**Hand-over after customer visit: electric ball screw linear axis, 600 mm stroke**

The customer builds small packing and assembly machines. They want to replace air cylinders where parts must stop at set positions. They have no room for a drive cabinet, so the motor and controller must be on the axis. Fitters must be able to set it up on the unit itself, without software. We expect 4,000 a year.

**Work**
- Payload 10 kg horizontal, 5 kg vertical
- 250 mm/s, 4 m/s², feed force 100 N
- Repeatability ±0.02 mm

**Loads on the slide, each alone**
- At rest: 600 N down, or 300 N sideways at the height of its top face
- Running: 5.5 N m in roll, or 4.7 N m in pitch or yaw, for 3,000 km

**Limits**
- Length 930 mm, height 100 mm with its plugs, mass 4 kg
- Width 45 mm: the axis sits between existing side clamps, whose screws are 58 mm apart. They grip a groove on each side, 4.2 to 8 mm above the underside and 2 mm deep.

**Must fit**
- Slide top 54 mm above the underside, with six M4 threads on 42 x 34 mm and two 2 mm pin holes
- Supply 24 V, 3 A, on a four-pin T-coded M12 plug
- Signals on an eight-pin A-coded M12 plug: two inputs, two outputs, IO-Link
- A G1/8 port for purge air or vacuum
- Some users will add proximity switches along the body

**Surroundings**
Indoors, with dust and paper scraps; IP40. No cable may run to the moving slide.

**Our means**
We have milling, turning, grinding, sheet metal, welding and assembly. Our regular suppliers cover castings, forgings, extrusions, sintered parts, plastics, rubber, coatings, circuit boards, and catalogue bearings, guides and motors.

The designer's answer:

**What the numbers ask for**

The width is the hard limit. Everything, motor included, must lie within 45 mm. The length is generous: 930 mm for 600 mm of stroke.

The worst guide load is the side force. I put the guide's ball tracks 11.5 mm above the underside and the slide's top is at 54 mm, so 300 N acts on a lever of 42.5 mm and gives 12.8 N m of roll. The brief asks for that at rest only. In running the limit is 5.5 N m.

**Where the motor goes**

A motor folded back beside the body makes it 45 + 42 = 87 mm wide. On top of the body it lies in the slide's way. So it goes in line, and the lengths add up: far cap 7, profile 719, drive cap 12.5, coupling housing 42.5, motor 63.5, in all 844.5 mm. The controller sits on the motor, where height is free.

**Lead, screw and motor**

With a 10 mm lead, 250 mm/s is 1,500 rpm. The torque for 100 N at 90 % efficiency is 100 x 0.010 / (2π x 0.9) = 0.18 N m.

- A 5 mm lead needs 3,000 rpm. The screw's core is 8.2 mm and its longest free span, from far bearing to nut, is 678 mm. Taken as pinned at both ends it whirls at about 2,150 rpm, so 5 mm is out.
- A 20 mm lead needs 0.35 N m, more than a 42 mm stepper with a 30 mm stack holds (0.34 N m).

The 10 x 10 rolled screw stays. Thrust loads it only between the nut and the bearings at the motor end, 614 mm at most, where it buckles at π²EI/L² = about 1,200 N, against a peak thrust of 144 N (0.255 N m at standstill).

The stepper drives directly, with no reducer. Its weakness is speed. At 1,500 rpm the current alternates at 1,250 Hz, where the 2.6 mH of the usual winding are about 20 ohms. Pushing 2 A through that takes some 41 V, and I have 24. I estimate that it would give 100 N up to about 180 mm/s and 60 N at 250 mm/s. The next motor frame, 57 mm, breaks the width. So the coils of each phase are joined in two parallel branches, which leaves half the turns in series and 0.65 mH. Full torque then needs 4 A, beyond the driver's 3 A peak, so the motor runs at 3 A: three quarters of 0.34 N m is 0.255. That is at standstill, with 3 A in both phases at once. In running the currents are sines a quarter period apart, and crests of 3 A give 0.255 / √2 = 0.18 N m: just what is needed, with nothing in hand for the drag of strip, wipers and bearings.

Those 3 A through 5 ohms take 15 V. The turning rotor adds 0.34 / (4 x √2) x 157 rad/s = 9.4 V, a quarter period apart while the sensor keeps the current in step, so together they take √(15² + 9.4²) = 18 V of the 24, with the drop in the resistance of winding and driver still to be added. As nothing is left for drag, a driver for more current is needed, and the thrust at 250 mm/s must be tested with it. The present one works at its limit, with (3 / 2)² = 2.25 times the heat that 2 A make.

**Holding the screw**

A matched pair of 8 x 22 x 7 angular contact bearings in the drive cap takes thrust both ways. A threaded ring clamps the outer rings and a lock nut the inner ones. At the far end a 686 bearing floats, with 1.4 mm to the end of its bore. If both ends were fixed, 30 K of warming would stretch the steel screw between aluminium ends with up to nearly 4 kN. Free, the difference is only 0.25 mm.

**Guide and body**

Two rails beside the slot would keep the lever short, but two 27 mm carriages make 54 mm. One 12 mm rail goes inside, on the floor under the screw, with one long carriage. The rail is 670 mm long, and the carriage stays 10 mm inside its ends at both stops.

The body is extruded 6063, because grooves, slot and screw channels all run its full length. An extruded floor is not true enough for a rail, so the bed and one datum edge are milled. Everything else takes its place from that edge: two pins in each end locate the caps, and a shoulder on the slide lies against the carriage's reference side. The alignment errors add up to 0.045 mm (root of the squares), in a nut with 0.05 mm of play. All at their worst they make 0.105 mm, so the screw's running torque must be tested with the slide near the drive cap; if it binds, the nut's seat needs more room.

**Closing a slot that a slide must pass through**

Bellows fold at best to a tenth, so 600 mm of stroke needs 67 mm at each end, 133 in all. The slide leaves 47 of that free at its stops, so the axis grows by 86 mm, just more than the 85.5 I have left, and paper scraps collect in the folds. A stainless strip 25 mm wide and 0.1 mm thick takes no length. Rubber magnets hold it on its lands. Inside the slide it rises 7.2 mm over an acetal bar, and an acetal deflector at each end lays it down again. Its arcs have a radius of 33.5 mm, so the bending strain is 0.05 / 33.5 = 0.15 %, about 300 MPa, reversed at every pass. Spring-hard 301 bears some 500 MPa of that for good.

The price is a slide in two storeys. The table sits above the strip, the carriage and nut below, and a neck 15 mm wide joins them through the 16.4 mm slot. The carriage screws go in from the side, and only their key passes through the bridge from above. I estimate about 120 MPa in the bridge with 600 N on one end pair of threads, against 160 MPa yield for A380. That needs a test.

**Coupling and motor joint**

A jaw coupling of 16.5 mm joins the shafts. At 0.255 N m and a mean radius of 6.3 mm the two loaded legs share 40 N. The housing slips over a 32 mm collar on the drive cap, and four set screws in a V-groove draw it home, so the whole motor group comes off without opening the axis. The motor face is NEMA 17: a 31 mm bolt square and a 22 mm pilot.

**Controller on top of the motor**

An angle sensor behind the motor reads one turn in 14 bits, or 0.0006 mm of travel. The axis is to find its reference by running gently onto an end buffer. Three keys on the side serve set-up.

A 5 kg load going down at 250 mm/s returns about 11 W (5 x 9.81 x 0.25 x 0.9). A brake chopper takes 27 W (30 V across 33 ohms), and its heat, like the driver's, goes through pads into the die-cast lid. The motor leads and the sensor cable rise through the frame's floor, with loops long enough to join them to the board from above. The sensor cable has a plug. The motor leads carry 3 A, and a plug that passes the openings is good for 2, so they are soldered, and must be unsoldered to change the board. Nothing runs to the slide.

**How the pieces are made**

At 4,000 a year dies and moulds pay. Caps, slide, coupling housing, motor shields, rear cover and lid are die-cast A380 with drafted, cored pockets; seats, joint faces, holes and threads are machined. Buffers, bar, deflectors, slide cover, spider and controller frame are injection moulded. Shaft, hubs, ring and lock nut are turned. Rail, carriage, ball screw, bearings, frameless motor and connectors are bought.

**Assembly and service**

The nut's flange is 33 mm wide and cannot pass the slot. So slide, screw, carriage and drive cap are built on the bench and run onto the rail from the motor end. Two flats on the screw hold it while the lock nut is tightened. Then come the far cap, strip, deflectors and slide cover, and last the finished motor group. To change the strip, snap off the cover, loosen four set screws and slide out the deflectors. After the motor has been off, the axis must be homed again. The brake I ask for below comes off with the motor, so on an upright axis the load must first be taken off or propped.

**Check against the brief**

- Stroke 600 mm: met, with 604 mm from touch to touch of the buffers. With 600 there, parts made slightly short would miss it. The 2 mm at each end also let the slide run past its last stop and come back.
- Payload: 10 kg horizontal met by the guide while its centre stays near the slide: at 40 mm above the top, 4 m/s² makes 10 x 4 x 0.0655 = 2.6 N m of pitch, which leaves 2.1 of the 4.7 for its weight, or 21 mm lengthwise; 5 kg vertical missed, for want of a brake. With the axis upright, 5 kg centred 40 mm above the slide's top, 65.5 mm from the screw, gives 5 x 13.8 x 0.0655 = 4.5 N m of pitch at 4 m/s², close to the 4.7 allowed. There is no holding brake, so a vertical load can sink when the power is off. The motor shaft must get one that springs shut when the motor loses power and holds well over 51 x 0.010 / 2π = 0.08 N m; it costs length and mass. Still to be worked out are a brake that fits the motor's 42 mm, a longer rear shield with a new place for the sensor, and the brake's leads and switch on the board.
- Speed 250 mm/s: met by the screw, whose 1,500 rpm are 70 % of the 2,150 at which it whirls. To be tested under load, above all upward with 5 kg, where the weight, slide included, takes 51 of the 100 N.
- 4 m/s²: 10 kg needs about 60 N with the inertia of rotor and screw, and 5 kg upward about 91 N. Both lie under the 102 N that the motor should give at top speed, but drag comes on top; to be tested.
- Feed force 100 N: likely missed at 250 mm/s. By estimate all of the driver's 3 A give 102 N, and 2 N of drag use up the rest. A driver for more current must be chosen, and the thrust tested with it.
- Repeatability ±0.02 mm: to be tested. The sensor sits on the motor, and one kelvin moves 614 mm of screw by 0.007 mm, so the 0.04 mm between the limits last for 5 K of warming; if the screw gets warmer, its growth must be corrected in the firmware. Nor does the sensor see the nut's 0.05 mm of play, which alone makes ±0.025 mm between stops from either side, a miss. So the firmware, still to be written, must always finish from the same side, and the play drops out. Coming from the other side, the slide runs 0.5 mm past the stop and back, and needs that room there.
- 600 N down: to be tested at the bridge.
- 300 N sideways at rest: the carriage should bear its 12.8 N m about 2.6 times; to be tested. In running, 5.5 N m allows only 129 N at the table's top.
- Moments for 3,000 km: estimated at 4,200 km or more; to be tested.
- Size: met as drawn, 844.5 x 45 x 86.5 mm. The brake must fit into the 85.5 mm of length that are left.
- Mass: estimated at 3.5 kg against 4, without the brake; to be weighed with it.
- Clamp grooves: 4.2 to 8 mm up and 2 mm deep as asked, but only 4.2 to 7 mm at the root. The customer must say whether the clamps' jaws fit that.
- Slide top at 54 mm with six M4 threads on 42 x 34 mm and two 2 mm pin holes, four-pin T-coded and eight-pin A-coded M12 plugs, G1/8 port: met as drawn. Supply, inputs and outputs take six of the eight pins, and IO-Link has the seventh to itself. On the line of an output it would cost that output while it runs.
- Supply 24 V, 3 A: to be measured. 100 N at 250 mm/s is 25 W, or 28 W at the motor shaft, which leaves 44 of the 72 for the losses in winding, iron and driver.
- Set-up on the unit: to be tested; the three keys and the lamp are there, their firmware is not.
- No cable to the slide: met.
- Proximity switches: to be tested. Two magnets on the slide should work them, but the side grooves are open, so each switch needs a bracket, which is still to be drawn.
- IP40: to be tested.

The model that follows has neither the brake nor the stronger driver yet, and that holds up its release.

design.py (build123d, millimetres) builds the pieces and their assembly, and ends with product, the parts list, where each made piece names the folder of its shop programs. Its other words: bodies: what moves as one, the first standing still; joins: how the copies of a body hold; joints: a tree, each at 0 in the pose drawn; stops: copies that meet at the end of a range; couples: gears, screws, belts and cables; cables: drawn only; order: each copy with the way it comes from, and how far; show: about six seconds of the product at work; stands: false if it is held, hung or bolted down; mounted: what a wall, door or bench holds; bends: pressed aside as the other moves; in_place: wound, tied or threaded where it sits; carries: the load of its use; yearly: how many are made in a year; spec: the ratings, loads, sizes and flows of such a product; drives: what moves each axis; tools: tool points with their payload; unit: two parts of one bought reducer or screw; tolerances: datums, sizes and fits that matter, by piece. Part 1 of 3:

FILE: design.py
"""Electric ball screw linear axis, size 45, stroke 600, with an inline stepper motor and its controller."""

from functools import cache
from math import copysign, cos, radians, sin, tan

from build123d import *


# ---- Stations along the axis
STROKE, OVERRUN, LEAD = 600, 2, 10
TRAVEL = STROKE + 2 * OVERRUN  # from buffer to buffer
WIDTH, AXIS_Z = 45, 28.5
FAR_T, PROFILE_L, DRIVE_T, HOUSING_L = 7, TRAVEL + 115, 12.5, 42.5
FRONT_L, STATOR_L, REAR_L, BACK_T = 9, 30, 22, 2.5
DRIVE_X = FAR_T + PROFILE_L
HOUSING_X = DRIVE_X + DRIVE_T
MOTOR_X = HOUSING_X + HOUSING_L
STATOR_X = MOTOR_X + FRONT_L
REAR_X = STATOR_X + STATOR_L
BACK_X = REAR_X + REAR_L
SLIDE_X = DRIVE_X - 65
BOX_X = MOTOR_X + 31

# ---- Shop sizes
STOCK, LEAD_IN = 0.5, 0.4  # machining stock on castings; chamfer at bores and spigots
REAM_ROOM, PIN_LEAD = 0.5, 0.3  # drilled depth under a reamer; chamfer at pin holes
DRAFT, CORE_DRAFT, SLIM_DRAFT = 1.5, 3, 0.6
PITCH = {2: 0.4, 2.5: 0.45, 3: 0.5, 4: 0.7}
TAP_DRILL = {2: 1.6, 2.5: 2.05, 3: 2.5, 4: 3.3}
SUNK_HEAD = 5.7  # countersink for ISO 10642 M2.5
CLEAR = {2: 2.4, 2.5: 2.9, 3: 3.4, 4: 4.5}
CAP_HEAD = {2.5: (4.5, 2.5, 2), 3: (5.5, 3, 2.5), 4: (7, 4, 3)}  # ISO 4762: head, height, key

# ---- Profile
CORNER_R, EDGE_R = 2, 0.4
CLAMP_GROOVE, SWITCH_GROOVE, GROOVE_DEPTH = (4.2, 8), (22, 26.5), 2  # the lower one takes side clamps at 58 mm
TOP_GROOVE = (15.4, 18.6)
LAND_Z, LAND_HALF = 44.5, 12.9
SLOT_HALF, LIP_Z = 8.2, 40.5
FLOOR_Z, NARROW_HALF, WIDE_HALF = 8, 14.5, 18.5
WIDE_Z = (19, 34.8)
MAGNET_Y, MAGNET_W, MAGNET_T = 10.9, 2.6, 1.5
CAP_SCREW_Y, CAP_SCREW_Z, CAP_THREAD = 18.5, (11.5, 39.5), 16
CAP_SCREWS = [(s * CAP_SCREW_Y, z - AXIS_Z) for z in CAP_SCREW_Z for s in (-1, 1)]
# The rail's milled bed and its datum edge, at +y, place everything else: the caps by two pins each, the ball nut by carriage and slide.
# Edge to pins 0.02, pin play 0.01, pins to bearing 0.015, carriage 0.025, slide 0.02, nut seat 0.015: 0.045 in all, in a nut with 0.05 of play.
BED_STOCK, BED_PLAY = 0.3, 0.2
CAP_PIN_Y, CAP_PIN_Z = 15.5, 4
CAP_PINS = [(s * CAP_PIN_Y, CAP_PIN_Z - AXIS_Z) for s in (-1, 1)]

# ---- Guide, miniature profile rail size 12
RAIL_W, RAIL_H, RAIL_Z, RAIL_PITCH, RAIL_HOLES = 12, 8, 6, 25, 27
RAIL_X, RAIL_END, RAIL_SEAT, TRACK_Z, TRACK_D = 24, 10, 3.5, 5.5, 2.2
RAIL_L = 2 * RAIL_END + (RAIL_HOLES - 1) * RAIL_PITCH
RAIL_SCREWS = [RAIL_END + k * RAIL_PITCH for k in range(RAIL_HOLES)]
CARRIAGE_L, CARRIAGE_STEEL, CARRIAGE_W, CARRIAGE_Z, CARRIAGE_GRID = 45.4, 32.4, 27, (3, 13), 20
CARRIAGE_SCREWS, CARRIAGE_THREAD = [(i * CARRIAGE_GRID / 2, j * CARRIAGE_GRID / 2) for i in (-1, 1) for j in (-1, 1)], 3.5

# ---- Ball screw and its bearings
SCREW_D, BALL_D, GROOVE_R, SCREW_TURNS = 10, 2.1, 5.15, 70
NUT_D, NUT_L, FLANGE_D, FLANGE_T, FLANGE_FLATS, NUT_PCD = 19, 26, 33, 5, 21, 26.5
NUT_SCREWS = [(NUT_PCD / 2 * cos(radians(a)), NUT_PCD / 2 * sin(radians(a))) for a in (20, 160, 200, 340)]
FIXED, FLOATING, MOTOR_BEARING = (8, 12.5, 22, 7), (6, 8.2, 13, 5), (5, 8.5, 16, 5)  # bore, inner ring, outside, width
FIXED_Z, FLOATING_Z, SEAT_GRIP = 2.5, -2.2, 0.006
JOURNAL_PLAY = 0.004  # h5: the thrust bearings are pushed on by hand, and the lock nut clamps them
FLATS_AF, FLATS_L = 8, 7  # at the far end; they hold the screw while the lock nut is tightened
FIXED_END = FIXED_Z + 2 * FIXED[3]
RING_THREAD, RING_PITCH, RING_BORE, RING_L, RING_SLOT = 24, 1, 18.6, 6, (3, 1.5)
LOCK_PITCH, LOCK_L, LOCK_AF, LOCK_NOSE = 0.75, 8, 12, 2.5
BUFFER_D, BUFFER_BORE, BUFFER_L, BUFFER_SEAT = 17, 13.4, 7, 3  # the bore passes over the support bearing

# ---- End caps; their z runs outward from the profile's end
CAP_HALF, CAP_BOTTOM, CAP_TOP, FAR_TAPER = 22.3, 0.3 - AXIS_Z, 49 - AXIS_Z, 7
TAB_HALF, TAB_L, TAB_UNDER, TAB_TOP, TAB_ARC = 14.5, 6.5, 46 - AXIS_Z, 50 - AXIS_Z, (34, 5.3)
STRIP_SCREW_Y, STRIP_SCREW_IN = 7.5, 3.4
ANVIL_HALF, ANVIL_L, ANVIL_UNDER, ANVIL_CORE = SLOT_HALF - 0.3, 6, 6, (-5, 5, 11.8, 14.5)
NOTCH_W, FAR_NOTCH, DRIVE_NOTCH = 8, 4.2, 4.5
PORT_Y, PORT_D, PORT_PITCH, PORT_DRILL = 12.5 - AXIS_Z, 9.728, 0.907, 8.8  # G1/8, ISO 228
PLUG_HEAD, PLUG_L, PLUG_KEY = (10.6, 1.2), 6.5, 5
BOSS_D, FAR_BOSS, DRIVE_BOSS, SCREW_WAY = 20.6, 6, 4, 12
FAR_BORE_END, CAP_WALL = 4.2, 2.8  # the support bearing floats short of the bore's end
JOINT_HALF, JOINT_Y, JOINT_RELIEF = 15.3, -21.2, 0.3  # the milled joint face is a U; the middle stands back, as cast
COLLAR_D, COLLAR_L, COLLAR_PLAY = 32, 12.2, 0.04
VEE_Z, VEE_ROOT, VEE_HALF, SET_TIP_R = 6.8, 29.4, 2.15, 15.2
VEE_DRAW = 0.25  # the groove lies this much nearer the face than the set screws, so they draw the housing home
RELIEF_W, RELIEF_D = 2, 24.4
PIN_AT, PIN_D, PIN_L, PIN_IN, PIN_WAY = (7.5, -17.5), 3, 10, 6, 3.4
PIN_TIGHT, PIN_SLIP, PIN_SOCKET = PIN_D - 0.02, PIN_D + 0.02, PIN_L - PIN_IN + 0.3

# ---- Cover strip; it rises in a wave that travels inside the slide
STRIP_W, STRIP_T, STRIP_GAP = 25, 0.1, 0.3
WAVE_R, WAVE_ANGLE, WAVE_FLAT = 33.5, 26, 1
WAVE_HALF = 2 * WAVE_R * sin(radians(WAVE_ANGLE)) + WAVE_FLAT * cos(radians(WAVE_ANGLE))
WAVE_H = 2 * WAVE_R * (1 - cos(radians(WAVE_ANGLE))) + WAVE_FLAT * sin(radians(WAVE_ANGLE))
CLAMP_L, CLAMP_W, CLAMP_T = 25, 6, 1

# ---- Slide; its origin lies on the screw's axis
TABLE_L, TABLE_W, TABLE_TOP, TABLE_CORNER, TABLE_BEVEL = 67.5, 43.5, 54 - AXIS_Z, (4.3, 5.5), 1.5
TABLE_UNDER, UNDER_DRAFT, CHANNEL_HALF = 17.6, 1, 13.8
LOAD_PITCH, LOAD_Y = 21, 17
LOAD_HOLES = [(i * LOAD_PITCH, j * LOAD_Y) for i in (-1, 0, 1) for j in (-1, 1)]
DOWEL_HOLES, DOWEL_D = [(-27, j * LOAD_Y) for j in (-1, 1)], 2
DOWEL_DEPTH = 4.5
SLEEVE_SEATS, SLEEVE_D, SLEEVE_DEPTH = [(j * 8.5, -j * 17.4) for j in (-1, 1)], 5, 1.3
SIDE_NOTCH_L, SIDE_NOTCH_DEPTH, SIDE_NOTCH_TOP, SIDE_NOTCH_R = 24, 1.2, 20.8, 4
CREST = LAND_Z - AXIS_Z + WAVE_H
BRIDGE_HALF, BRIDGE_GAP, NECK_HALF = 16.5, 0.45, 7.5
KEEL_GAP = 0.7  # the bridge is deepened to this much above the profile
TRUNK_END, TRUNK_HALF, TRUNK_Z, TUNNEL_R, TUNNEL_BOTTOM = -40, 9, (-8.5, 9.3), 5.8, -15
FOOT_Z, FOOT_SEAT, FOOT_L, FOOT_HALF = RAIL_Z + CARRIAGE_Z[1] - AXIS_Z, -4.5, 31, 15.5
SHOULDER_H = 2  # the foot's datum shoulder lies against the carriage's reference side, at +y
NICHE_W, NICHE_Y, KEY_WAY = 6.6, 7, 3.4  # the carriage screws go in from the side, and only their key passes through the bridge
BARREL_X, BARREL_D, EAR_L, EAR_HALF, NUT_FACE, NUT_THREAD = 23.4, 24, 10.5, 7.8, 52, 6
NUT_BORE, NUT_BORE_L = NUT_D + 0.03, NUT_L + 0.4
SWITCH_MAGNET, SWITCH_AT, SWITCH_Y = (4, 2), (-29, sum(SWITCH_GROOVE) / 2 - AXIS_Z), 17
BAR_W, BAR_H, BAR_END = 4, 1.8, CHANNEL_HALF - 0.4  # its ends leave room for the gate's vestige
DEFLECTOR_X, DEFLECTOR_T = 30.7, 3.6
# The strip pushes each deflector up with 2.3 N; its tenons lie in grooves of the table, so the cover carries none of that
TENON_Y, TENON_Z, TENON_T, TENON_PLAY, GROOVE_RUN_OUT = 15.1, 20.5, 2, 0.1, 4
GROOVE_X, GROOVE_Y = DEFLECTOR_X - DEFLECTOR_T / 2 + 1.2, TENON_Y + TENON_PLAY
HOOD_TOP, HOOD_T, HOOD_R = 53.4 - AXIS_Z, 1.2, 2.2
HOOK_X, HOOK_L, HOOK_T, BARB, BARB_H = 21.5, 7, 0.8, 0.45, 0.55  # the barbs slope 45 degrees both ways, and let go at about 25 N
HOOK_Z = TABLE_UNDER + CHANNEL_HALF * tan(radians(UNDER_DRAFT)) - BARB + 0.03

# ---- Jaw coupling and its housing
HUB_D, HUB_L, JAW_L, JAW_BORE, JAW_ANGLE, JAW_GAP = 16.5, 8, 5.7, 8.6, 40, 6.2
HUB_SETTING, SLIT, HUB_SCREW_X, HUB_SEAT, HUB_NOTCH = 15.3, 0.8, 5.2, 2, 5
SPIDER_L, JAW_LEAD = JAW_GAP - 0.4, 1  # the lead-ins on jaws and legs draw the hubs into step from 14 degrees either way
HUB_FLOOR, HUB_VENT = 1, 3.5  # each shaft's end stops on the floor of its hub's bore
MOTOR_JAW_X = MOTOR_X - HUB_SETTING
SCREW_JAW_X = MOTOR_JAW_X - JAW_GAP
HOUSING_W, HOUSING_CORNER, HOUSING_STEP, HOUSING_BAND = 43.7, (2.6, 4.7), (9.5, 11), 0.5
HOUSING_WALL, HOUSING_SEAT, HOUSING_WEB, HOUSING_CORES, COLLAR_BORE_L = 4, 16.5, 5.5, (7, 6.2), 13

# ---- Stepper motor; its flange is NEMA 17
MOTOR_W, SHIELD_CORNER, STATOR_CORNER = 42, 4.3, 7
BOLT_GRID, PILOT_D, PILOT_L, SHAFT_D = 31, 22, 2, 5
BOLTS = [(i * BOLT_GRID / 2, j * BOLT_GRID / 2) for i in (-1, 1) for j in (-1, 1)]
SPIGOT_D, SPIGOT_L, ROOM_D, ROOM_L, LIP_BORE, LIP_T = 38, 1, 36, 4.5, 11, 1.5
STATOR_BORE, YOKE_D, POLES, POLE_W, STATOR_RECESS = 26, 35.6, 8, 4.4, 1.2
COIL_R, COIL_W, COIL_END, FORMER_T = (14.8, 16.8), 10.4, 3.2, 0.4  # 21 turns a pole
SHOE_BACK, TOOTH_SLOT = COIL_R[0] - FORMER_T, 0.95  # each shoe's flat back carries its coil former
ROTOR_D, ROTOR_TEETH, TOOTH_DEPTH, ROTOR_HALF_L, ROTOR_MAGNET, ROTOR_BORE = 25.8, 50, 0.7, 12, (22, 3), 6
ROTOR_X = STATOR_X + (STATOR_L - 2 * ROTOR_HALF_L - ROTOR_MAGNET[1]) / 2
SHAFT_X, SHAFT_COLLAR = MOTOR_JAW_X + HUB_FLOOR, 8
ROTOR_GRIP = 0.02  # ground to js5, in a bore of H7; each half is pressed on by itself
WAVE_WASHER, CENTRE_HOLE = (15.8, 12.6, 0.6), 2
CHAMBER_Z, CHAMBER_W = 11, 37.6
REAR_SEAT_END = ROOM_L + MOTOR_BEARING[3] + WAVE_WASHER[2]
BACK_SCREWS = [(i * 17.1, j * 8.5) for i in (-1, 1) for j in (-1, 1)]
BACK_THREAD, LEAD_NOTCH, LEAD_Z, LEAD_PITCH = 5.5, 10, 2.7, 2
HOLDER_D, HOLDER_Z, HOLDER_L, SENSE_MAGNET = 8, 10.2, 5.2, (6, 2.5)
ENCODER_Z, ENCODER_SIZE, ENCODER_POSTS, POST_THREAD = 17.3, (27.8, 20, 1), [(-11, 0), (11, 0)], 3.8
ENCODER_SOCKET_Y = 5.5
SHAFT_END_X = REAR_X + HOLDER_Z + HOLDER_L - SENSE_MAGNET[1] - 0.1

# ---- Controller; its origin is the middle of the frame's underside
BOX_L, BOX_W, BOX_H, BOX_R, BOX_WALL = 64, 42, 13.3, 3.5, 2
GASKET_T, LAND_H, LAND_D = 1, 0.8, 3.8  # the lid comes down on four lands, which leaves the gasket squeezed by a fifth
BOX_Z = AXIS_Z + MOTOR_W / 2
LID_Z = BOX_Z + BOX_H + LAND_H
LID_LOW, LID_HIGH, LID_RAMP, LID_TAPER, LID_EDGE = 5, 10.4, (2, 7.5), 7, 2
LID_SCREWS = [(i * 27.8, j * 16.8) for i in (-1, 1) for j in (-1, 1)]
LID_SEAT, LID_COUNTERBORE, LID_WALL, LID_ROOF, TAPPING_PILOT = 2.7, 4.9, 3.3, 4, 1.75
KEY_X, KEY_PITCH, KEY_Z, KEY_W, KEY_H, KEY_PROUD = -10, 10.5, 7.2, 7.4, 6.4, 1
KEYS = [KEY_X + k * KEY_PITCH for k in (-1, 0, 1)]
LAMP_X, LAMP_Z, LAMP_D = 13.5, 6.8, 2
M12_X, M12_Y, M12_D, M12_PROUD, M12_BORE, M12_INSERT = 18, 10, 12, 12.5, 9.6, 9.1  # M12 x 1, IEC 61076-2
# Male faces, contact 1 first, anticlockwise from the key at +x
# T-coded, IEC 61076-2-111: contacts of 1.5 on a 5.8 circle, a broad key between 4 and 1
POWER_PINS, POWER_PIN_D, POWER_KEY = [(2.9 * cos(radians(a)), 2.9 * sin(radians(a))) for a in (45, 135, 225, 315)], 1.5, (1.5, 1.6, 0.2)
# A-coded, IEC 61076-2-101: contacts of 0.8 on a 5.5 circle and 8 in the middle, a round key between 1 and 2
LOGIC_PINS, LOGIC_PIN_D, LOGIC_KEY = [(2.75 * cos(radians(a)), 2.75 * sin(radians(a))) for a in (-33, 33, 90, 135, 180, 225, 270)] + [(0, 0)], 0.8, (0.7, 1.2, 0.5)
POWER_HOLE, LOGIC_HOLE = POWER_PIN_D + 0.3, LOGIC_PIN_D + 0.2
FRONT_FIX, REAR_FIX, FIX_THREAD = (FRONT_L / 2, 11.3), (7.5, 3.5), 4.7  # along each shield, across
PEG_Y, PEG_D, PEG_L, FRONT_WAY = 11, 2.5, 1.5, 3.3  # the rear shield alone locates the frame
FRAME_SCREWS = [(x + at[0] - BOX_X, j * at[1]) for x, at in ((MOTOR_X, FRONT_FIX), (REAR_X, REAR_FIX)) for j in (-1, 1)]
PEGS = [(REAR_X + REAR_FIX[0] - BOX_X, j * PEG_Y) for j in (-1, 1)]
BOARD_Z, BOARD_T, BOARD_HALF, BOARD_Y, BOARD_CORNER = 4.9, 1.6, 29.2, (-17.2, 18.2), (24, 13)
BOARD_PILOT, BOARD_HOLE, BOARD_SCREW_L = 1.65, 2.2, 6
BOARD_RESTS = [(M12_X + 5.3, j * M12_Y) for j in (-1, 1)]  # they take the push of the plugs
BOARD_SCREWS = [(-26.2, -6.2), (-20.8, 15.2), (7.3, -14.2), (9.8, 15.2)]
BOARD_TOP = BOX_Z + BOARD_Z + BOARD_T
DRIVER_AT, DRIVER_SIZE, PAD_T, PAD_GAP = (-11.5, 3.2), (4.4, 9.7, 1.1), 1.5, 1.1  # the pad is drawn free, and squeezed to the gap
BRAKE_AT, BRAKE_PITCH, BRAKE_SIZE, BRAKE_PAD, BRAKE_GAP = (-12, 13.9), 3.9, (3.2, 6.3, 0.6), (11, 5, 1), 0.7  # three resistors under a pad of their own
BRAKE_RESISTORS = [(BRAKE_AT[0] + k * BRAKE_PITCH, BRAKE_AT[1]) for k in (-1, 0, 1)]
# One earth spring under the board bears on the rear shield, one on top on a post of the lid; both spots are left unpainted
EARTH_AT, EARTH_SIZE, EARTH_GAP, EARTH_PRESS = (9.4, 10), (4.5, 2.5, 0.15), BOARD_Z, 0.6
MOTOR_LEADS_X, SIGNAL_SOCKET_X, SWITCH_AT_Y = 4.15, 22.6, -15.3
SWITCH_SIZE, SWITCH_TIP = (4.2, 2.8, 1.4), 2.15  # its button lies level with the middle of its key
KEYPAD_Y, KEYPAD_WEB, KEYPAD_TOP, KEYPAD_GRIP = -18.85, 0.8, 11.7, 0.15
SH = (8, 2.9, -1.7, 2.6, 3.2, 1.8)  # JST SH 6: width, height, back, mouth, depth, plug's overhang
LEAD_X = REAR_X + LEAD_Z - BOX_X
SIGNAL_X = REAR_X + ENCODER_Z + ENCODER_SIZE[2] + SH[1] / 2 - BOX_X
# The bare motor leads and the signal plug stand up while frame and board come down, and pass these openings with 1.3 or more all round
LEAD_WINDOW, SIGNAL_WINDOW = (LEAD_X - 5.7, LEAD_X + 2.1, -6.5, 6.5), (SIGNAL_X - 4.4, SIGNAL_X + 1.4, -5.5, 5.5)
BOARD_WINDOW, BOARD_NOTCH = (LEAD_X - 3.2, LEAD_X + 3.7, -6.2, 6.2), (SIGNAL_X - 2.2, 4.2)
EARTH_WINDOW = (EARTH_AT[0] - 3, EARTH_AT[0] + 3, EARTH_AT[1] - 1.9, EARTH_AT[1] + 1.9)

UP, DOWN = (Align.CENTER, Align.CENTER, Align.MIN), (Align.CENTER, Align.CENTER, Align.MAX)
CUT = Mode.SUBTRACT


def slope(degrees):
    return tan(radians(degrees))


def outline(points, plane=Plane.XY):
    """A polygon; a third number rounds that corner."""
    with BuildSketch(plane) as sketch:
        Polygon(*[p[:2] for p in points], align=None)
        for radius in sorted({p[2] for p in points if len(p) > 2}):
            corners = [Vector(p[:2]) for p in points if p[2:] == (radius,)]
            fillet([v for v in sketch.vertices() if any((Vector(v) - c).length < 1e-6 for c in corners)], radius)
    return sketch.sketch


def mirrored(half):
    """The whole outline from the half at positive x."""
    return [*half, *[(-p[0], *p[1:]) for p in reversed(half) if p[0]]]


def half_section(*points):
    """An outline of (radius, z) to be revolved."""
    return outline(points, Plane.XZ)


def pad(x0, x1, y0, y1, radius=0, plane=Plane.XY):
    with BuildSketch(plane) as sketch:
        with Locations(((x0 + x1) / 2, (y0 + y1) / 2)):
            if radius:
                RectangleRounded(abs(x1 - x0), abs(y1 - y0), radius)
            else:
                Rectangle(abs(x1 - x0), abs(y1 - y0))
    return sketch.sketch


def disc(d, plane):
    with BuildSketch(plane) as sketch:
        Circle(d / 2)
    return sketch.sketch


def level(z):
    return Plane.XY.offset(z)


def octagon(width, corner, z=0):
    a, b = width / 2, width / 2 - corner
    return outline(mirrored([(b, -a), (a, -b), (a, b), (b, a)]), level(z))


def facing(origin, normal):
    return Plane(origin, z_dir=normal).location


def drill(d, depth):
    """A hole downward from each current location."""
    Cylinder(d / 2, depth, align=DOWN, mode=CUT)


def drill_depth(size, thread):
    return round(thread + 1.5 * PITCH[size] + 0.1, 1)


def tap(size, thread):
    """A blind tapped hole downward from each current location."""
    drill(size, thread)
    drill(TAP_DRILL[size], drill_depth(size, thread))


def pin_hole(d, depth):
    """A blind reamed hole with its lead-in, downward from each current location."""
    drill(d, depth)
    drill(round(d - 0.2, 1), depth + REAM_ROOM)
    Cone(d / 2, d / 2 + PIN_LEAD, PIN_LEAD, align=DOWN, mode=CUT)


def core(d, depth, draft=CORE_DRAFT):
    """A cored hole downward from each current location."""
    Cone(d / 2 - depth * slope(draft), d / 2, depth, align=DOWN, mode=CUT)


def boss(d, height, draft=DRAFT):
    """A drafted boss upward from each current location."""
    Cone(d / 2, d / 2 - height * slope(draft), height, align=UP)


# ======================================================================== Profile and guide

def profile_section():
    """As extruded, with stock in the rail's bed."""
    half, r, bed = WIDTH / 2, EDGE_R, RAIL_W / 2 - BED_STOCK
    root = half - GROOVE_DEPTH
    left, right = MAGNET_Y - MAGNET_W / 2 - 0.1, MAGNET_Y + MAGNET_W / 2 + 0.1
    ramp = WIDE_HALF - NARROW_HALF
    points = [
        (half, 0, CORNER_R),
        (half, CLAMP_GROOVE[0], r), (root, CLAMP_GROOVE[0], r), (root, CLAMP_GROOVE[1] - 1, r), (half, CLAMP_GROOVE[1], r),
        (half, SWITCH_GROOVE[0], r), (root, SWITCH_GROOVE[0] + 0.6, r), (root, SWITCH_GROOVE[1] - 2, r), (half, SWITCH_GROOVE[1], r),
        (half, WIDTH, CORNER_R),
        (TOP_GROOVE[1], WIDTH, r), (TOP_GROOVE[1] - 0.4, WIDTH - 1.8, r), (TOP_GROOVE[0] + 0.4, WIDTH - 1.8, r), (TOP_GROOVE[0], WIDTH, r),
        (LAND_HALF + 0.3, WIDTH), (LAND_HALF, LAND_Z),
        (right, LAND_Z), (right, LAND_Z - MAGNET_T), (left, LAND_Z - MAGNET_T), (left, LAND_Z),
        (SLOT_HALF, LAND_Z, r), (SLOT_HALF, LIP_Z, r), (NARROW_HALF, LIP_Z, r),
        (NARROW_HALF, WIDE_Z[1] + ramp), (WIDE_HALF, WIDE_Z[1], 1), (WIDE_HALF, WIDE_Z[0], 1), (NARROW_HALF, WIDE_Z[0] - ramp, 1),
        (NARROW_HALF, FLOOR_Z, r), (RAIL_W / 2 + 0.5, FLOOR_Z), (bed, FLOOR_Z - 0.5 - BED_STOCK), (bed, RAIL_Z + BED_STOCK)]
    body = outline(mirrored(points))
    with BuildSketch() as section:
        add(body)
        # Screw channels, open over 60 degrees toward the inside
        for side in (-1, 1):
            for z, tilt in zip(CAP_SCREW_Z, (0, 45)):
                with Locations(Location((side * CAP_SCREW_Y, z), 90 + side * (90 + tilt))):
                    Circle(TAP_DRILL[4] / 2, mode=CUT)
                    Polygon((0, 0), (4.3, -4.3 * slope(30)), (4.3, 4.3 * slope(30)), align=None, mode=CUT)
    return section.sketch


def make_profile():
    with BuildPart() as profile:
        extrude(Plane.YZ * profile_section(), PROFILE_L, dir=(1, 0, 0))
        extrude(pad(-RAIL_W / 2 - BED_PLAY, RAIL_W / 2, RAIL_Z, FLOOR_Z, 0, Plane.YZ), PROFILE_L, mode=CUT)
        for x, way in ((0, -1), (PROFILE_L, 1)):
            with Locations(*[facing((x, y, z + AXIS_Z), (way, 0, 0)) for y, z in CAP_SCREWS]):
                drill(4, CAP_THREAD)
            with Locations(*[facing((x, y, z + AXIS_Z), (way, 0, 0)) for y, z in CAP_PINS]):
                pin_hole(PIN_TIGHT, PIN_IN + 0.3)
        with Locations(*[(RAIL_X - FAR_T + x, 0, RAIL_Z) for x in RAIL_SCREWS]):
            drill(3, RAIL_Z)
    return profile.part


def make_magnet_strip():
    with BuildPart() as strip:
        Box(PROFILE_L - 1, MAGNET_W, MAGNET_T, align=DOWN)
    return strip.part


def make_rail():
    with BuildPart() as rail:
        with BuildSketch(Plane.YZ) as section:
            Rectangle(RAIL_W, RAIL_H, align=(Align.CENTER, Align.MIN))
            chamfer(section.vertices(), LEAD_IN)
            with Locations((-RAIL_W / 2 - 0.3, TRACK_Z), (RAIL_W / 2 + 0.3, TRACK_Z)):
                Circle(TRACK_D / 2, mode=CUT)
        extrude(amount=RAIL_L)
        with Locations(*[(x, 0, RAIL_H) for x in RAIL_SCREWS]):
            drill(6, RAIL_H - RAIL_SEAT)
            drill(3.5, RAIL_H)
    return rail.part


def make_carriage():
    low, top = CARRIAGE_Z
    with BuildPart() as carriage:
        extrude(pad(-CARRIAGE_W / 2, CARRIAGE_W / 2, low, top, 0.5, Plane.YZ), CARRIAGE_STEEL / 2, both=True)
        # Ball returns and wipers; the rows of balls are plain beads
        extrude(pad(0.3 - CARRIAGE_W / 2, CARRIAGE_W / 2 - 0.3, low, top - 0.4, 1, Plane.YZ), CARRIAGE_L / 2, both=True)
        with BuildSketch(Plane.YZ):
            Rectangle(RAIL_W + 0.1, RAIL_H + 0.05, align=(Align.CENTER, Align.MIN))
            with Locations((-RAIL_W / 2 - 0.3, TRACK_Z), (RAIL_W / 2 + 0.3, TRACK_Z)):
                Circle(TRACK_D / 2 - 0.03, mode=CUT)
        extrude(amount=CARRIAGE_L, both=True, mode=CUT)
        with Locations(*[(x, y, top) for x, y in CARRIAGE_SCREWS]):
            drill(3, CARRIAGE_THREAD)
    return carriage.part


# ======================================================================== Ball screw

SCREW_START = FAR_T - FLOATING_Z - FLOATING[3]
SCREW_SHOULDER = DRIVE_X + FIXED_Z - SCREW_START
LOCK_THREAD = (SCREW_SHOULDER + 2 * FIXED[3] - 1.5, SCREW_SHOULDER + 2 * FIXED[3] + LOCK_L + 0.5)


def screw_turn():
    """One lead of the two-start ball track."""
    with BuildPart() as track:
        with BuildLine() as path:
            Helix(LEAD, LEAD, GROOVE_R)
        with BuildSketch(Plane(path.line @ 0, z_dir=path.line % 0)):
            Circle(BALL_D / 2)
        sweep(is_frenet=True)
    with BuildPart() as turn:
        Cylinder(SCREW_D / 2, LEAD, align=UP)
        for start in (-1, 0, 1):
            with Locations(Location((0, 0, (start - 0.25) * LEAD), -90), Location((0, 0, (start - 0.25) * LEAD), 90)):
                add(track.part, mode=CUT)
    return turn.part.solid()


def make_ball_screw():
    r, c = SCREW_D / 2, LEAD_IN
    far, near, end = (FLOATING[0] + SEAT_GRIP) / 2, (FIXED[0] - JOURNAL_PLAY) / 2, SHAFT_D / 2 - 0.005
    first = FLOATING[3] + 12
    last, tip = first + SCREW_TURNS * LEAD, SCREW_JAW_X - HUB_FLOOR - SCREW_START
    turn = screw_turn()
    with BuildPart() as ends:
        revolve(half_section((0, 0), (far - c, 0), (far, c), (far, FLOATING[3]), (4, FLOATING[3]), (r, FLOATING[3] + 1), (r, first), (0, first)), Axis.Z)
        revolve(half_section((0, last), (r, last), (r, SCREW_SHOULDER), (near, SCREW_SHOULDER), (near, LOCK_THREAD[0]), (FIXED[0] / 2, LOCK_THREAD[0]),
                             (FIXED[0] / 2, LOCK_THREAD[1] - c), (FIXED[0] / 2 - c, LOCK_THREAD[1]), (end, LOCK_THREAD[1]), (end, tip - c), (end - c, tip), (0, tip)), Axis.Z)
        for s in (-1, 1):
            extrude(pad(s * FLATS_AF / 2, s * SCREW_D, -r, r, 0, level(FLOATING[3])), FLATS_L, mode=CUT)
    far_end, drive_end = ends.solids().sort_by(Axis.Z)
    turns = [turn.moved(Pos(0, 0, first + k * LEAD)) for k in range(SCREW_TURNS)]
    return far_end.fuse(*turns, drive_end, glue=True)


def make_ball_nut():
    # Its balls and returns are left out
    with BuildPart() as nut:
        with BuildSketch():
            Circle(FLANGE_D / 2)
            Rectangle(FLANGE_D, FLANGE_FLATS, mode=Mode.INTERSECT)
        extrude(amount=FLANGE_T)
        Cylinder(NUT_D / 2, NUT_L, align=DOWN)
        chamfer(nut.edges().sort_by(Axis.Z)[0], LEAD_IN)
        with Locations((0, 0, FLANGE_T)):
            drill(SCREW_D + 0.1, NUT_L + FLANGE_T)
            with Locations(*NUT_SCREWS):
                drill(CLEAR[3], FLANGE_T)
    return nut.part


def ball_row(bearing, play=0.0):
    # The balls are one ring
    bore, _, outside, width = bearing
    with Locations((0, 0, width / 2)):
        return Torus((bore + outside) / 4, 0.14 * (outside - bore) + play, mode=Mode.PRIVATE)


def make_inner_ring(bearing):
    bore, ring, _, width = bearing
    with BuildPart() as inner:
        revolve(half_section((bore / 2, 0), (ring / 2, 0), (ring / 2, width), (bore / 2, width)), Axis.Z)
        add(ball_row(bearing, 0.03), mode=CUT)
    return inner.part


def make_outer_ring(bearing):
    _, ring, outside, width = bearing
    a, b, c = ring / 2 + 0.04, outside / 2 - (outside - ring) / 5, outside / 2
    with BuildPart() as outer:
        revolve(half_section((a, 0.3), (b, 0.3), (b, 0), (c, 0), (c, width), (b, width), (b, width - 0.3), (a, width - 0.3)), Axis.Z)
        add(ball_row(bearing))
    return outer.part


def make_retaining_ring():
    a, b, c = RING_BORE / 2, RING_THREAD / 2, 0.7
    with BuildPart() as ring:
        revolve(half_section((a, 0), (b - c, 0), (b, c), (b, RING_L - c), (b - c, RING_L), (a, RING_L)), Axis.Z)
        with Locations((0, 0, RING_L)):
            Box(2 * RING_THREAD, *RING_SLOT, align=DOWN, mode=CUT)
    return ring.part


def make_lock_nut():
    with BuildPart() as nut:
        with BuildSketch(level(LOCK_NOSE)):
            RegularPolygon(LOCK_AF / 2, 6, major_radius=False)
        extrude(amount=LOCK_L - LOCK_NOSE)
        Cylinder(LOCK_AF / 2 - 0.2, LOCK_NOSE, align=UP)
        with Locations((0, 0, LOCK_L)):
            drill(FIXED[0], LOCK_L)
    return nut.part


def make_buffer():
    a, b = BUFFER_BORE / 2, BUFFER_D / 2 - 0.1
    with BuildPart() as buffer:
        revolve(half_section((a, 0), (b - LEAD_IN, 0), (b, LEAD_IN), (b - 0.1, BUFFER_L, 0.6), (a + 0.1, BUFFER_L, 0.6)), Axis.Z)
    return buffer.part


# ======================================================================== End caps

def cap_notches(thick, depth):
    """The open counterbores of the four screws."""
    with BuildPart() as notches:
        with BuildSketch(level(thick - depth)):
            with Locations(*[(x * (1 + 4 / CAP_SCREW_Y), y) for x, y in CAP_SCREWS]):
                SlotCenterToCenter(8, NOTCH_W - 0.4)
        extrude(amount=depth + 1, taper=-CORE_DRAFT)
    return notches.part


def cored(sketch, depth):
    """A drafted pocket with a rounded floor."""
    with BuildPart() as pocket:
        extrude(sketch, depth, taper=CORE_DRAFT)
        fillet(pocket.faces().sort_by(Axis.Z)[-1].edges(), 0.8)
    return pocket.part


def cap_plate(thick, side_taper, notch, pockets):
    """What both caps share: plate, joint face, strip tab and anvil, screw notches and cored pockets."""
    side, rise = thick * slope(side_taper), thick * slope(DRAFT)
    (arc_r, arc_z), back = TAB_ARC, level(JOINT_RELIEF)
    with BuildPart() as plinth:
        extrude(pad(-TAB_HALF, TAB_HALF, TAB_UNDER, TAB_TOP, 0.5, back), arc_z + 1, taper=DRAFT)
        with Locations((0, 0, arc_z - arc_r)):
            Cylinder(arc_r, 4 * TAB_TOP, rotation=(90, 0, 0), mode=Mode.INTERSECT)
    with BuildPart() as joint:
        extrude(pad(-CAP_HALF, CAP_HALF, CAP_BOTTOM, CAP_TOP, 1, back), -JOINT_RELIEF - STOCK, taper=CORE_DRAFT)
        extrude(pad(-JOINT_HALF, JOINT_HALF, JOINT_Y, 2 * CAP_TOP, 1, back), -JOINT_RELIEF - STOCK, mode=CUT)
    notches = cap_notches(thick, notch)
    hollows = [cored(pad(s * x0, s * x1, y0, y1, 1.8, level(-STOCK)), thick - CAP_WALL) for x0, x1, y0, y1 in pockets for s in (-1, 1) if s > 0 or x0 > 0]
    with BuildPart() as plate:
        loft([pad(-CAP_HALF, CAP_HALF, CAP_BOTTOM, CAP_TOP, 1, back),
              pad(side - CAP_HALF, CAP_HALF - side, CAP_BOTTOM + rise, CAP_TOP - rise, 1, level(thick))], ruled=True)
        add([plinth.part, joint.part])
        extrude(pad(-TAB_HALF, TAB_HALF, TAB_UNDER, TAB_TOP, 0.5, back), -TAB_L - JOINT_RELIEF, taper=DRAFT)
        add([notches, *hollows], mode=CUT)
        # The anvil fills the profile's slot under the tab, and takes the set screws' force off the lips
        extrude(pad(-ANVIL_HALF, ANVIL_HALF, ANVIL_UNDER, LAND_Z - AXIS_Z + 0.03, 0.3, back), -ANVIL_L - JOINT_RELIEF, taper=SLIM_DRAFT)
        extrude(pad(*ANVIL_CORE, 1.2, level(-ANVIL_L)), ANVIL_L + thick / 2 - 1, taper=DRAFT, mode=CUT)
    return plate.part


def joint_cuts():
    """Mills a cap's joint face, and reams it for the profile's two pins"""
    with BuildSketch() as face:
        Rectangle(2 * WIDTH, 2 * WIDTH)
        add(pad(0.2 - JOINT_HALF, JOINT_HALF - 0.2, JOINT_Y + 0.5, WIDTH), mode=CUT)
    extrude(face.sketch, -2 * STOCK, mode=CUT)
    with Locations(*[facing((x, y, 0), (0, 0, -1)) for x, y in CAP_PINS]):
        pin_hole(PIN_SLIP, PIN_SOCKET)


def strip_screw_places():
    return [facing((s * STRIP_SCREW_Y, TAB_TOP, -STRIP_SCREW_IN), (0, 1, 0)) for s in (-1, 1)]


@cache
def far_cap_casting():
    plate = cap_plate(FAR_T, FAR_TAPER, FAR_NOTCH, [(11.5, 19.5, -10.5, 5)])  # pockets
    seat, bore = BUFFER_SEAT - FAR_BOSS, FLOATING[2] / 2 - 0.35
    with BuildPart() as cap:
        add(plate)
        with Locations(Location((0, 0, JOINT_RELIEF), (180, 0, 0))):
            boss(BOSS_D, FAR_BOSS + JOINT_RELIEF)
        revolve(half_section((0, -FAR_BOSS), (BUFFER_D / 2 + 0.08, -FAR_BOSS), (BUFFER_D / 2 - 0.08, seat), (bore, seat),
                             (bore - 0.35, FAR_BORE_END - 0.4), (0, FAR_BORE_END - 0.4)), Axis.Z, mode=CUT)
        with Locations((0, PORT_Y, FAR_T)):
            core(PLUG_HEAD[0] + 0.4, PLUG_HEAD[1])
            core(PORT_DRILL - 0.8, FAR_T - 1.5)
    return cap.part


def make_far_cap():
    casting, r, seat = far_cap_casting(), FLOATING[2] / 2 + 0.005, BUFFER_SEAT - FAR_BOSS
    with BuildPart() as cap:
        add(casting)
        joint_cuts()
        revolve(half_section((0, seat), (r + LEAD_IN, seat), (r, seat + LEAD_IN), (r, FAR_BORE_END), (0, FAR_BORE_END)), Axis.Z, mode=CUT)
        with Locations((0, 0, FAR_T)):
            with Locations(*CAP_SCREWS):
                drill(CLEAR[4], FAR_T)
            with Locations((0, PORT_Y)):
                drill(PORT_D, FAR_T)
        with Locations(*strip_screw_places()):
            drill(3, TAB_TOP - TAB_UNDER)
    return cap.part


COLLAR_END = DRIVE_T + COLLAR_L


@cache
def drive_cap_casting():
    pockets = [(13.5, 19.7, -8.5, 6), (-4.7, 4.7, -25.5, -14), (6.7, 12, -25.8, -21.6)]
    plate = cap_plate(DRIVE_T + STOCK, DRAFT, DRIVE_NOTCH + STOCK, pockets)
    seat, thread, bore, way = BUFFER_SEAT - DRIVE_BOSS, (RING_THREAD - RING_PITCH) / 2 - 0.3, FIXED[2] / 2 - 0.3, SCREW_WAY / 2
    with BuildPart() as cap:
        add(plate)
        with Locations((0, 0, DRIVE_T)):
            boss(COLLAR_D + 1.3, COLLAR_L)
        with Locations(Location((0, 0, JOINT_RELIEF), (180, 0, 0))):
            boss(BOSS_D, DRIVE_BOSS + JOINT_RELIEF)
            for x, y, d in ((11.3, 12.3, 5.4), (11.3, -14.8, 4.4)):  # cores
                with Locations((-x, y), (x, y)):
                    core(d, DRIVE_T - CAP_WALL - JOINT_RELIEF)
        revolve(half_section((0, -ANVIL_L), (BUFFER_D / 2 + 0.18, -ANVIL_L), (BUFFER_D / 2 - 0.08, seat), (way + 0.06, seat), (way, 0),
                             (way + 0.12, FIXED_Z - 0.6), (RING_BORE / 2 - 0.1, FIXED_Z - 0.6), (RING_BORE / 2, FIXED_Z + 0.4), (bore - 0.45, FIXED_Z + 0.4),
                             (bore, FIXED_END + 0.4), (thread - 0.4, FIXED_END + 0.4), (thread, COLLAR_END), (0, COLLAR_END)), Axis.Z, mode=CUT)
    return cap.part


def collar_outline():
    """The turned outside of the drive cap, from the collar's end to the face."""
    r, vee, depth = (COLLAR_D - COLLAR_PLAY) / 2, DRIVE_T + VEE_Z - VEE_DRAW, (COLLAR_D - VEE_ROOT) / 2
    return [(r - 0.8, COLLAR_END), (r, COLLAR_END - 0.8), (r, vee + VEE_HALF), (r - depth, vee + VEE_HALF - depth),
            (r - depth, vee - VEE_HALF + depth), (r, vee - VEE_HALF), (r, DRIVE_T)]


def make_drive_cap():
    casting, r, t = drive_cap_casting(), FIXED[2] / 2, RING_THREAD / 2
    with BuildPart() as cap:
        add(casting)
        joint_cuts()
        revolve(half_section(*collar_outline(), (WIDTH, DRIVE_T), (WIDTH, COLLAR_END)), Axis.Z, mode=CUT)
        revolve(half_section((0, FIXED_Z), (r, FIXED_Z), (r, FIXED_END - 1), (RELIEF_D / 2, FIXED_END - 1), (RELIEF_D / 2, FIXED_END - 1 + RELIEF_W),
                             (t, FIXED_END - 1 + RELIEF_W), (t, COLLAR_END), (0, COLLAR_END)), Axis.Z, mode=CUT)
        with Locations((0, 0, DRIVE_T)):
            with Locations(*CAP_SCREWS):
                drill(CLEAR[4], DRIVE_T)
            with Locations(PIN_AT):
                pin_hole(PIN_TIGHT, PIN_IN + 0.3)
        with Locations(*strip_screw_places()):
            drill(3, TAB_TOP - TAB_UNDER)
    return cap.part


def make_port_plug():
    r, (head, height) = PORT_D / 2, PLUG_HEAD
    with BuildPart() as plug:
        revolve(half_section((0, 0), (head / 2 - 0.1, 0), (head / 2, -height), (r, -height), (r - 0.06, 0.6 - PLUG_L), (r - 0.6, -PLUG_L), (0, -PLUG_L)), Axis.Z)
        with BuildSketch():
            RegularPolygon(PLUG_KEY / 2 + 0.15, 6, major_radius=False)
        extrude(amount=2 - PLUG_L, taper=1, mode=CUT)
    return plug.part


# ======================================================================== Cover strip

STRIP_ENDS = (FAR_T + STRIP_GAP - SLIDE_X, DRIVE_X - STRIP_GAP - SLIDE_X)


def make_cover_strip():
    a, t = radians(WAVE_ANGLE), STRIP_T
    foot = Vector(WAVE_HALF - WAVE_R * sin(a), WAVE_R * (1 - cos(a)))
    shoulder = Vector(WAVE_R * sin(a), WAVE_H - WAVE_R * (1 - cos(a)))
    with BuildPart() as strip:
        with BuildSketch(Plane.XZ):
            with BuildLine():
                for lift in (0, t):
                    b, c = (p + Vector(sin(a), cos(a)) * lift for p in (foot, shoulder))
                    for s, end in zip((-1, 1), STRIP_ENDS):
                        Line((end, lift), (s * WAVE_HALF, lift))
                        TangentArc((s * WAVE_HALF, lift), (s * b.X, b.Y), tangent=(-s, 0))
                        Line((s * b.X, b.Y), (s * c.X, c.Y))
                    ThreePointArc((-c.X, c.Y), (0, WAVE_H + lift), (c.X, c.Y))
                for end in STRIP_ENDS:
                    Line((end, 0), (end, t))
            make_face()
        extrude(amount=STRIP_W / 2, both=True)
    return strip.part


def make_strip_clamp():
    with BuildPart() as clamp:
        extrude(pad(-CLAMP_W / 2, CLAMP_W / 2, -CLAMP_L / 2, CLAMP_L / 2, 1), CLAMP_T)
    return clamp.part


# ======================================================================== Slide

def under_table(y):
    return TABLE_UNDER + abs(y) * slope(UNDER_DRAFT)


def slide_tunnel():
    """The room round the screw, open toward the carriage"""
    r, bottom, flare = TUNNEL_R, TUNNEL_BOTTOM, -TUNNEL_BOTTOM * slope(2)
    with BuildPart() as tunnel:
        with BuildSketch(Plane.YZ):
            Circle(r)
            Polygon((-r - flare, bottom), (r + flare, bottom), (r, 0.2), (-r, 0.2), align=None)
        extrude(amount=2 * TRUNK_END, both=True)
        extrude(outline([(TRUNK_END - 3, bottom), (BARREL_X - 1, bottom), (BARREL_X - 1.8, r + 1), (TRUNK_END - 2, r + 1)], Plane.XZ), 2 * r, both=True, mode=Mode.INTERSECT)
        extrude(pad(2.6 - BRIDGE_HALF, BRIDGE_HALF - 2.6, 2.6 - NECK_HALF, NECK_HALF - 2.6, 1.5), TABLE_UNDER, taper=2)
    return tunnel.part


def nut_core():
    """The cored bore for the ball nut"""
    r, floor = NUT_D / 2 - 0.3, NUT_FACE - NUT_BORE_L + 0.4
    with BuildPart() as bore:
        revolve(outline([(NUT_FACE + STOCK, 0), (NUT_FACE + STOCK, r), (floor, r - 0.5), (floor, TUNNEL_R + 0.1), (BARREL_X - 3, TUNNEL_R - 0.1), (BARREL_X - 3, 0)]), Axis.X)
    return bore.part


@cache
def slide_casting():
    a, b, top, face = TABLE_L / 2, TABLE_W / 2, TABLE_TOP + STOCK, NUT_FACE + STOCK
    with BuildPart() as channel:
        extrude(pad(-TABLE_L, TABLE_L, -CHANNEL_HALF, CHANNEL_HALF, plane=level(TABLE_UNDER)), 10, taper=-DRAFT)
        with BuildSketch(Plane.XZ):
            with Locations((0, CREST - WAVE_R)):
                Circle(WAVE_R - BRIDGE_GAP)
            Rectangle(2 * BRIDGE_HALF, 4 * CREST, mode=Mode.INTERSECT)
            with Locations((0, CREST - BAR_H)):
                Rectangle(BAR_W, BAR_H, align=(Align.CENTER, Align.MIN), mode=CUT)
        extrude(amount=b, both=True, mode=CUT)
    with BuildPart() as table:
        plan = mirrored([(a - TABLE_CORNER[0], -b, 2), (a, TABLE_CORNER[1] - b, 2), (a, b - TABLE_CORNER[1], 2), (a - TABLE_CORNER[0], b, 2)])
        extrude(outline(plan, level(TABLE_UNDER)), top - TABLE_UNDER, dir=(0, 0, 1), taper=DRAFT)
        section = mirrored([(0, TABLE_UNDER), (b + 1, under_table(b + 1)), (b + 1, TABLE_TOP - TABLE_BEVEL - 1), (b - TABLE_BEVEL - 1, TABLE_TOP + 1)])
        extrude(outline(section, Plane.YZ), TABLE_L, both=True, mode=Mode.INTERSECT)
        add(channel.part, mode=CUT)
    with BuildPart() as ears:
        extrude(pad(face - EAR_L, face + 1, -EAR_HALF, EAR_HALF, 0, Plane.XZ), FLANGE_D / 2, both=True, taper=DRAFT)
        extrude(disc(FLANGE_D, Plane.YZ), face, mode=Mode.INTERSECT)
    with BuildPart() as keel:
        land, rim = LAND_Z - AXIS_Z + KEEL_GAP, WIDTH - AXIS_Z + KEEL_GAP
        section = mirrored([(NECK_HALF, land), (LAND_HALF - 0.8, land + 0.1), (LAND_HALF, rim), (LOAD_Y - 1, rim + 0.1), (LOAD_Y + 1, under_table(LOAD_Y + 1) + 0.2)])
        extrude(outline(section, Plane.YZ), BRIDGE_HALF, both=True)
    with BuildPart() as foot:
        extrude(pad(-FOOT_L / 2, FOOT_L / 2, FOOT_Z - 2, FOOT_SEAT + 0.7, 0, Plane.XZ), FOOT_HALF, both=True, taper=DRAFT)
        split(bisect_by=level(FOOT_Z - STOCK))
        extrude(pad(0.5 - FOOT_L / 2, FOOT_L / 2 - 0.5, CARRIAGE_W / 2 - STOCK, FOOT_HALF, 0, level(FOOT_Z - STOCK)), STOCK - SHOULDER_H, taper=CORE_DRAFT)
    with BuildPart() as niches:  # their floors are the screws' seats, and have no draft
        for x, y in CARRIAGE_SCREWS:
            side = Plane.XZ.offset(-copysign(NICHE_Y, y))
            extrude(pad(x - NICHE_W / 2, x + NICHE_W / 2, FOOT_SEAT - 1, TRUNK_Z[1] + 1, 0.8, side), FOOT_HALF, dir=(0, copysign(1, y), 0), taper=-CORE_DRAFT)
        split(bisect_by=level(FOOT_SEAT))
    tunnel, bore = slide_tunnel(), nut_core()
    with BuildPart() as slide:
        add([table.part, keel.part, foot.part])
        # Neck, trunk, rib and nut barrel
        for x0, x1, z0, z1, half in ((-BRIDGE_HALF + 0.05, BRIDGE_HALF - 0.05, 0, TABLE_UNDER + 0.6, NECK_HALF),
                                     (TRUNK_END, BARREL_X + 1.5, *TRUNK_Z, TRUNK_HALF),
                                     (-1.7, 1.7, FOOT_SEAT - 1, TRUNK_Z[1] - 1, CARRIAGE_W / 2 - 1)):
            extrude(pad(x0, x1, z0, z1, 0, Plane.XZ), half, both=True, taper=DRAFT)
        revolve(outline([(BARREL_X - 0.4, 0), (BARREL_X, BARREL_D / 2 - 1), (BARREL_X + 1, BARREL_D / 2), (face, BARREL_D / 2), (face, 0)]), Axis.X)
        add(ears.part)
        for s in (-1, 1):
            with Locations(facing((SWITCH_AT[0], 0, SWITCH_AT[1]), (0, s, 0))):
                boss(7.6, SWITCH_Y)
                with Locations((0, 0, SWITCH_Y)):
                    core(SWITCH_MAGNET[0] + 0.3, SWITCH_MAGNET[1])
        add(tunnel, mode=CUT)
        add([bore, niches.part], mode=CUT)
    return slide.part


SIDE_NOTCH_Y = TABLE_W / 2 - SIDE_NOTCH_DEPTH + SIDE_NOTCH_R
SIDE_NOTCH_RUN = round(SIDE_NOTCH_L - 2 * (SIDE_NOTCH_R ** 2 - (SIDE_NOTCH_R - SIDE_NOTCH_DEPTH) ** 2) ** 0.5)

def make_slide():
    casting, r = slide_casting(), NUT_BORE / 2
    with BuildPart() as slide:
        add(casting)
        split(bisect_by=level(TABLE_TOP), keep=Keep.BOTTOM)
        split(bisect_by=Plane.YZ.offset(NUT_FACE), keep=Keep.BOTTOM)
        side, low = CARRIAGE_W / 2, FOOT_Z - SHOULDER_H
        seat = outline([(-TABLE_W, FOOT_Z), (side, FOOT_Z), (side, low + LEAD_IN), (side + LEAD_IN, low), (-TABLE_W, low)], Plane.YZ)
        extrude(seat, FOOT_L / 2 + 1, both=True, mode=CUT)
        revolve(outline([(NUT_FACE, 0), (NUT_FACE, r + LEAD_IN), (NUT_FACE - LEAD_IN, r), (NUT_FACE - NUT_BORE_L, r), (NUT_FACE - NUT_BORE_L, 0)]), Axis.X, mode=CUT)
        with Locations(*[facing((NUT_FACE, y, z), (1, 0, 0)) for y, z in NUT_SCREWS]):
            tap(3, NUT_THREAD)
        with Locations((0, 0, TABLE_TOP)):
            with Locations(*LOAD_HOLES):
                drill(4, TABLE_TOP - TABLE_UNDER)
            with Locations(*DOWEL_HOLES):
                pin_hole(DOWEL_D, DOWEL_DEPTH)
            with Locations(*SLEEVE_SEATS):
                drill(SLEEVE_D, SLEEVE_DEPTH)
            with Locations(*CARRIAGE_SCREWS):
                drill(KEY_WAY, TABLE_TOP - TABLE_UNDER)
                drill(CLEAR[3], TABLE_TOP - FOOT_Z)
        with BuildSketch(level(SIDE_NOTCH_TOP)):
            with Locations((0, -SIDE_NOTCH_Y), (0, SIDE_NOTCH_Y)):
                SlotCenterToCenter(SIDE_NOTCH_RUN, 2 * SIDE_NOTCH_R)
        extrude(amount=TABLE_UNDER - SIDE_NOTCH_TOP, mode=CUT)
        for way in (-1, 1):  # the deflectors' grooves
            extrude(pad(way * (GROOVE_X - GROOVE_RUN_OUT), way * TABLE_L, -GROOVE_Y, GROOVE_Y, GROOVE_RUN_OUT, level(TENON_Z)), TENON_T / 2, both=True, mode=CUT)
    return slide.part


def make_sliding_bar():
    """It lies in the slide's slot, under the strip."""
    half = BAR_W / 2 - 0.1
    with BuildPart() as bar:
        extrude(outline(mirrored([(half - 0.3, 0), (half, 0.3), (half, BAR_H - 0.02, 1)]), Plane.XZ), BAR_END, both=True)
    return bar.part


def make_deflector():
    """It slides into the table's grooves from the end, which lies toward +x; the cover's end wall keeps it there."""
    low, top, half = LAND_Z - AXIS_Z + STRIP_T + 0.3, HOOD_TOP - HOOD_T, DEFLECTOR_T / 2
    tail, inner = TABLE_L / 2 - DEFLECTOR_X - 0.15, CHANNEL_HALF + 0.1
    side = [(-half, TENON_Y - LEAD_IN), (LEAD_IN - half, TENON_Y), (tail, TENON_Y), (tail, inner), (half, inner)]
    with BuildPart() as deflector:
        extrude(outline(mirrored([(half, low, half - 0.1), (half, top, 0.9)]), Plane.XZ), STRIP_W / 2 + 0.1, both=True)
        extrude(outline([*side, *[(x, -y) for x, y in reversed(side)]], level(TENON_Z)), (TENON_T - TENON_PLAY) / 2, both=True)
    return deflector.part


HOOD_HALF = CHANNEL_HALF - 0.05


def hood_side(z):
    return HOOD_HALF - (z - HOOK_Z) * slope(1)


def hood_shape(inset=0.0):
    """The slide cover as a solid, or with an inset the room under it."""
    end, top = TABLE_L / 2 - inset, HOOD_TOP - inset
    with BuildPart() as hood:
        extrude(outline(mirrored([(end, HOOK_Z), (end - (top - HOOK_Z) * slope(1), top, HOOD_R - inset)]), Plane.XZ), HOOD_HALF, both=True)
        extrude(outline(mirrored([(HOOD_HALF, HOOK_Z), (hood_side(HOOD_TOP), HOOD_TOP)]), Plane.YZ), TABLE_L, both=True, mode=Mode.INTERSECT)
    return hood.part


def make_slide_cover():
    y, outside, room = HOOD_HALF, hood_shape(), hood_shape(HOOD_T)
    root = [(hood_side(HOOD_TOP - 0.1), HOOD_TOP - 0.1), (y - HOOK_T - 0.3, HOOD_TOP - 0.1)]
    with BuildPart() as hook:
        extrude(outline([(y - HOOK_T, HOOK_Z - BARB_H), (y, HOOK_Z - BARB_H), (y + BARB, HOOK_Z - 0.1), (y + BARB, HOOK_Z),
                         (hood_side(HOOK_Z + BARB), HOOK_Z + BARB), *root], Plane.YZ), HOOK_L, both=True)
        extrude(outline(mirrored([(HOOK_L / 2 - 0.15, HOOK_Z - BARB_H), (HOOK_L / 2, HOOD_TOP)]), Plane.XZ), 2 * y, both=True, mode=Mode.INTERSECT)
    with BuildPart() as skirt:  # it stands on the sliding bar beside the strip, and keeps the roof off the strip's crest
        extrude(outline([(y - HOOK_T, HOOK_Z), (y, HOOK_Z), *root], Plane.YZ), HOOK_X, both=True)
        extrude(outline(mirrored([(BRIDGE_HALF - 0.7, HOOK_Z), (BRIDGE_HALF - 0.5, HOOD_TOP)]), Plane.XZ), 2 * y, both=True, mode=Mode.INTERSECT)
        with Locations((0, 0, CREST - WAVE_R)):
            Cylinder(WAVE_R + 0.01, TABLE_W, rotation=(90, 0, 0), mode=CUT)
    with BuildPart() as cover:
        add(outside)
        add(room, mode=CUT)
        with PolarLocations(0, 2):
            add(skirt.part)
        with Locations(*[Location((x, 0, 0), turn) for x in (-HOOK_X, HOOK_X) for turn in (0, 180)]):
            add(hook.part)
    return cover.part


# ======================================================================== Coupling

def sector(middle, angle, radius, z=0):
    ends = [(2 * radius * cos(radians(middle + s * angle / 2)), 2 * radius * sin(radians(middle + s * angle / 2))) for s in (-1, 1)]
    with BuildSketch(level(z)) as sketch:
        Circle(radius)
        Polygon((0, 0), *ends, align=None, mode=Mode.INTERSECT)
    return sketch.sketch


def claws(middles, angle, inside, outside, height, both_ends):
    """Jaws or spider legs on z = 0, with a lead-in along each flank."""
    sectors = [sector(middle, angle, outside) for middle in middles]
    with BuildPart() as prongs:
        with BuildSketch():
            add(sectors)
            Circle(inside, mode=CUT)
        extrude(amount=height, dir=(0, 0, 1))
        low, _, high = prongs.edges().filter_by(GeomType.LINE).group_by(Axis.Z)
        chamfer([*high, *low] if both_ends else high, JAW_LEAD)
    return prongs.part


def make_coupling_hub():
    """The jaws stand on z = 0."""
    r, bore = HUB_D / 2, SHAFT_D / 2
    jaws = claws((90, 270), JAW_ANGLE, JAW_BORE / 2, r, JAW_L, False)
    with BuildPart() as hub:
        revolve(half_section((HUB_VENT / 2, 0), (r, 0), (r, -HUB_L), (bore + LEAD_IN, -HUB_L), (bore, LEAD_IN - HUB_L), (bore, -HUB_FLOOR), (HUB_VENT / 2, -HUB_FLOOR)), Axis.Z)
        add(jaws)
        Box(r, SLIT, HUB_L, align=(Align.MIN, Align.CENTER, Align.MAX), mode=CUT)
        with BuildSketch(Plane.XZ.offset(-HUB_SEAT)), Locations((HUB_SCREW_X + r, -HUB_L / 2)):
            SlotCenterToCenter(HUB_D, HUB_NOTCH)
        extrude(amount=-r, mode=CUT)
        with Locations(facing((HUB_SCREW_X, r, -HUB_L / 2), (0, 1, 0))):
            drill(CLEAR[2.5] - 0.2, r)
            drill(2.5, HUB_D)
    return hub.part
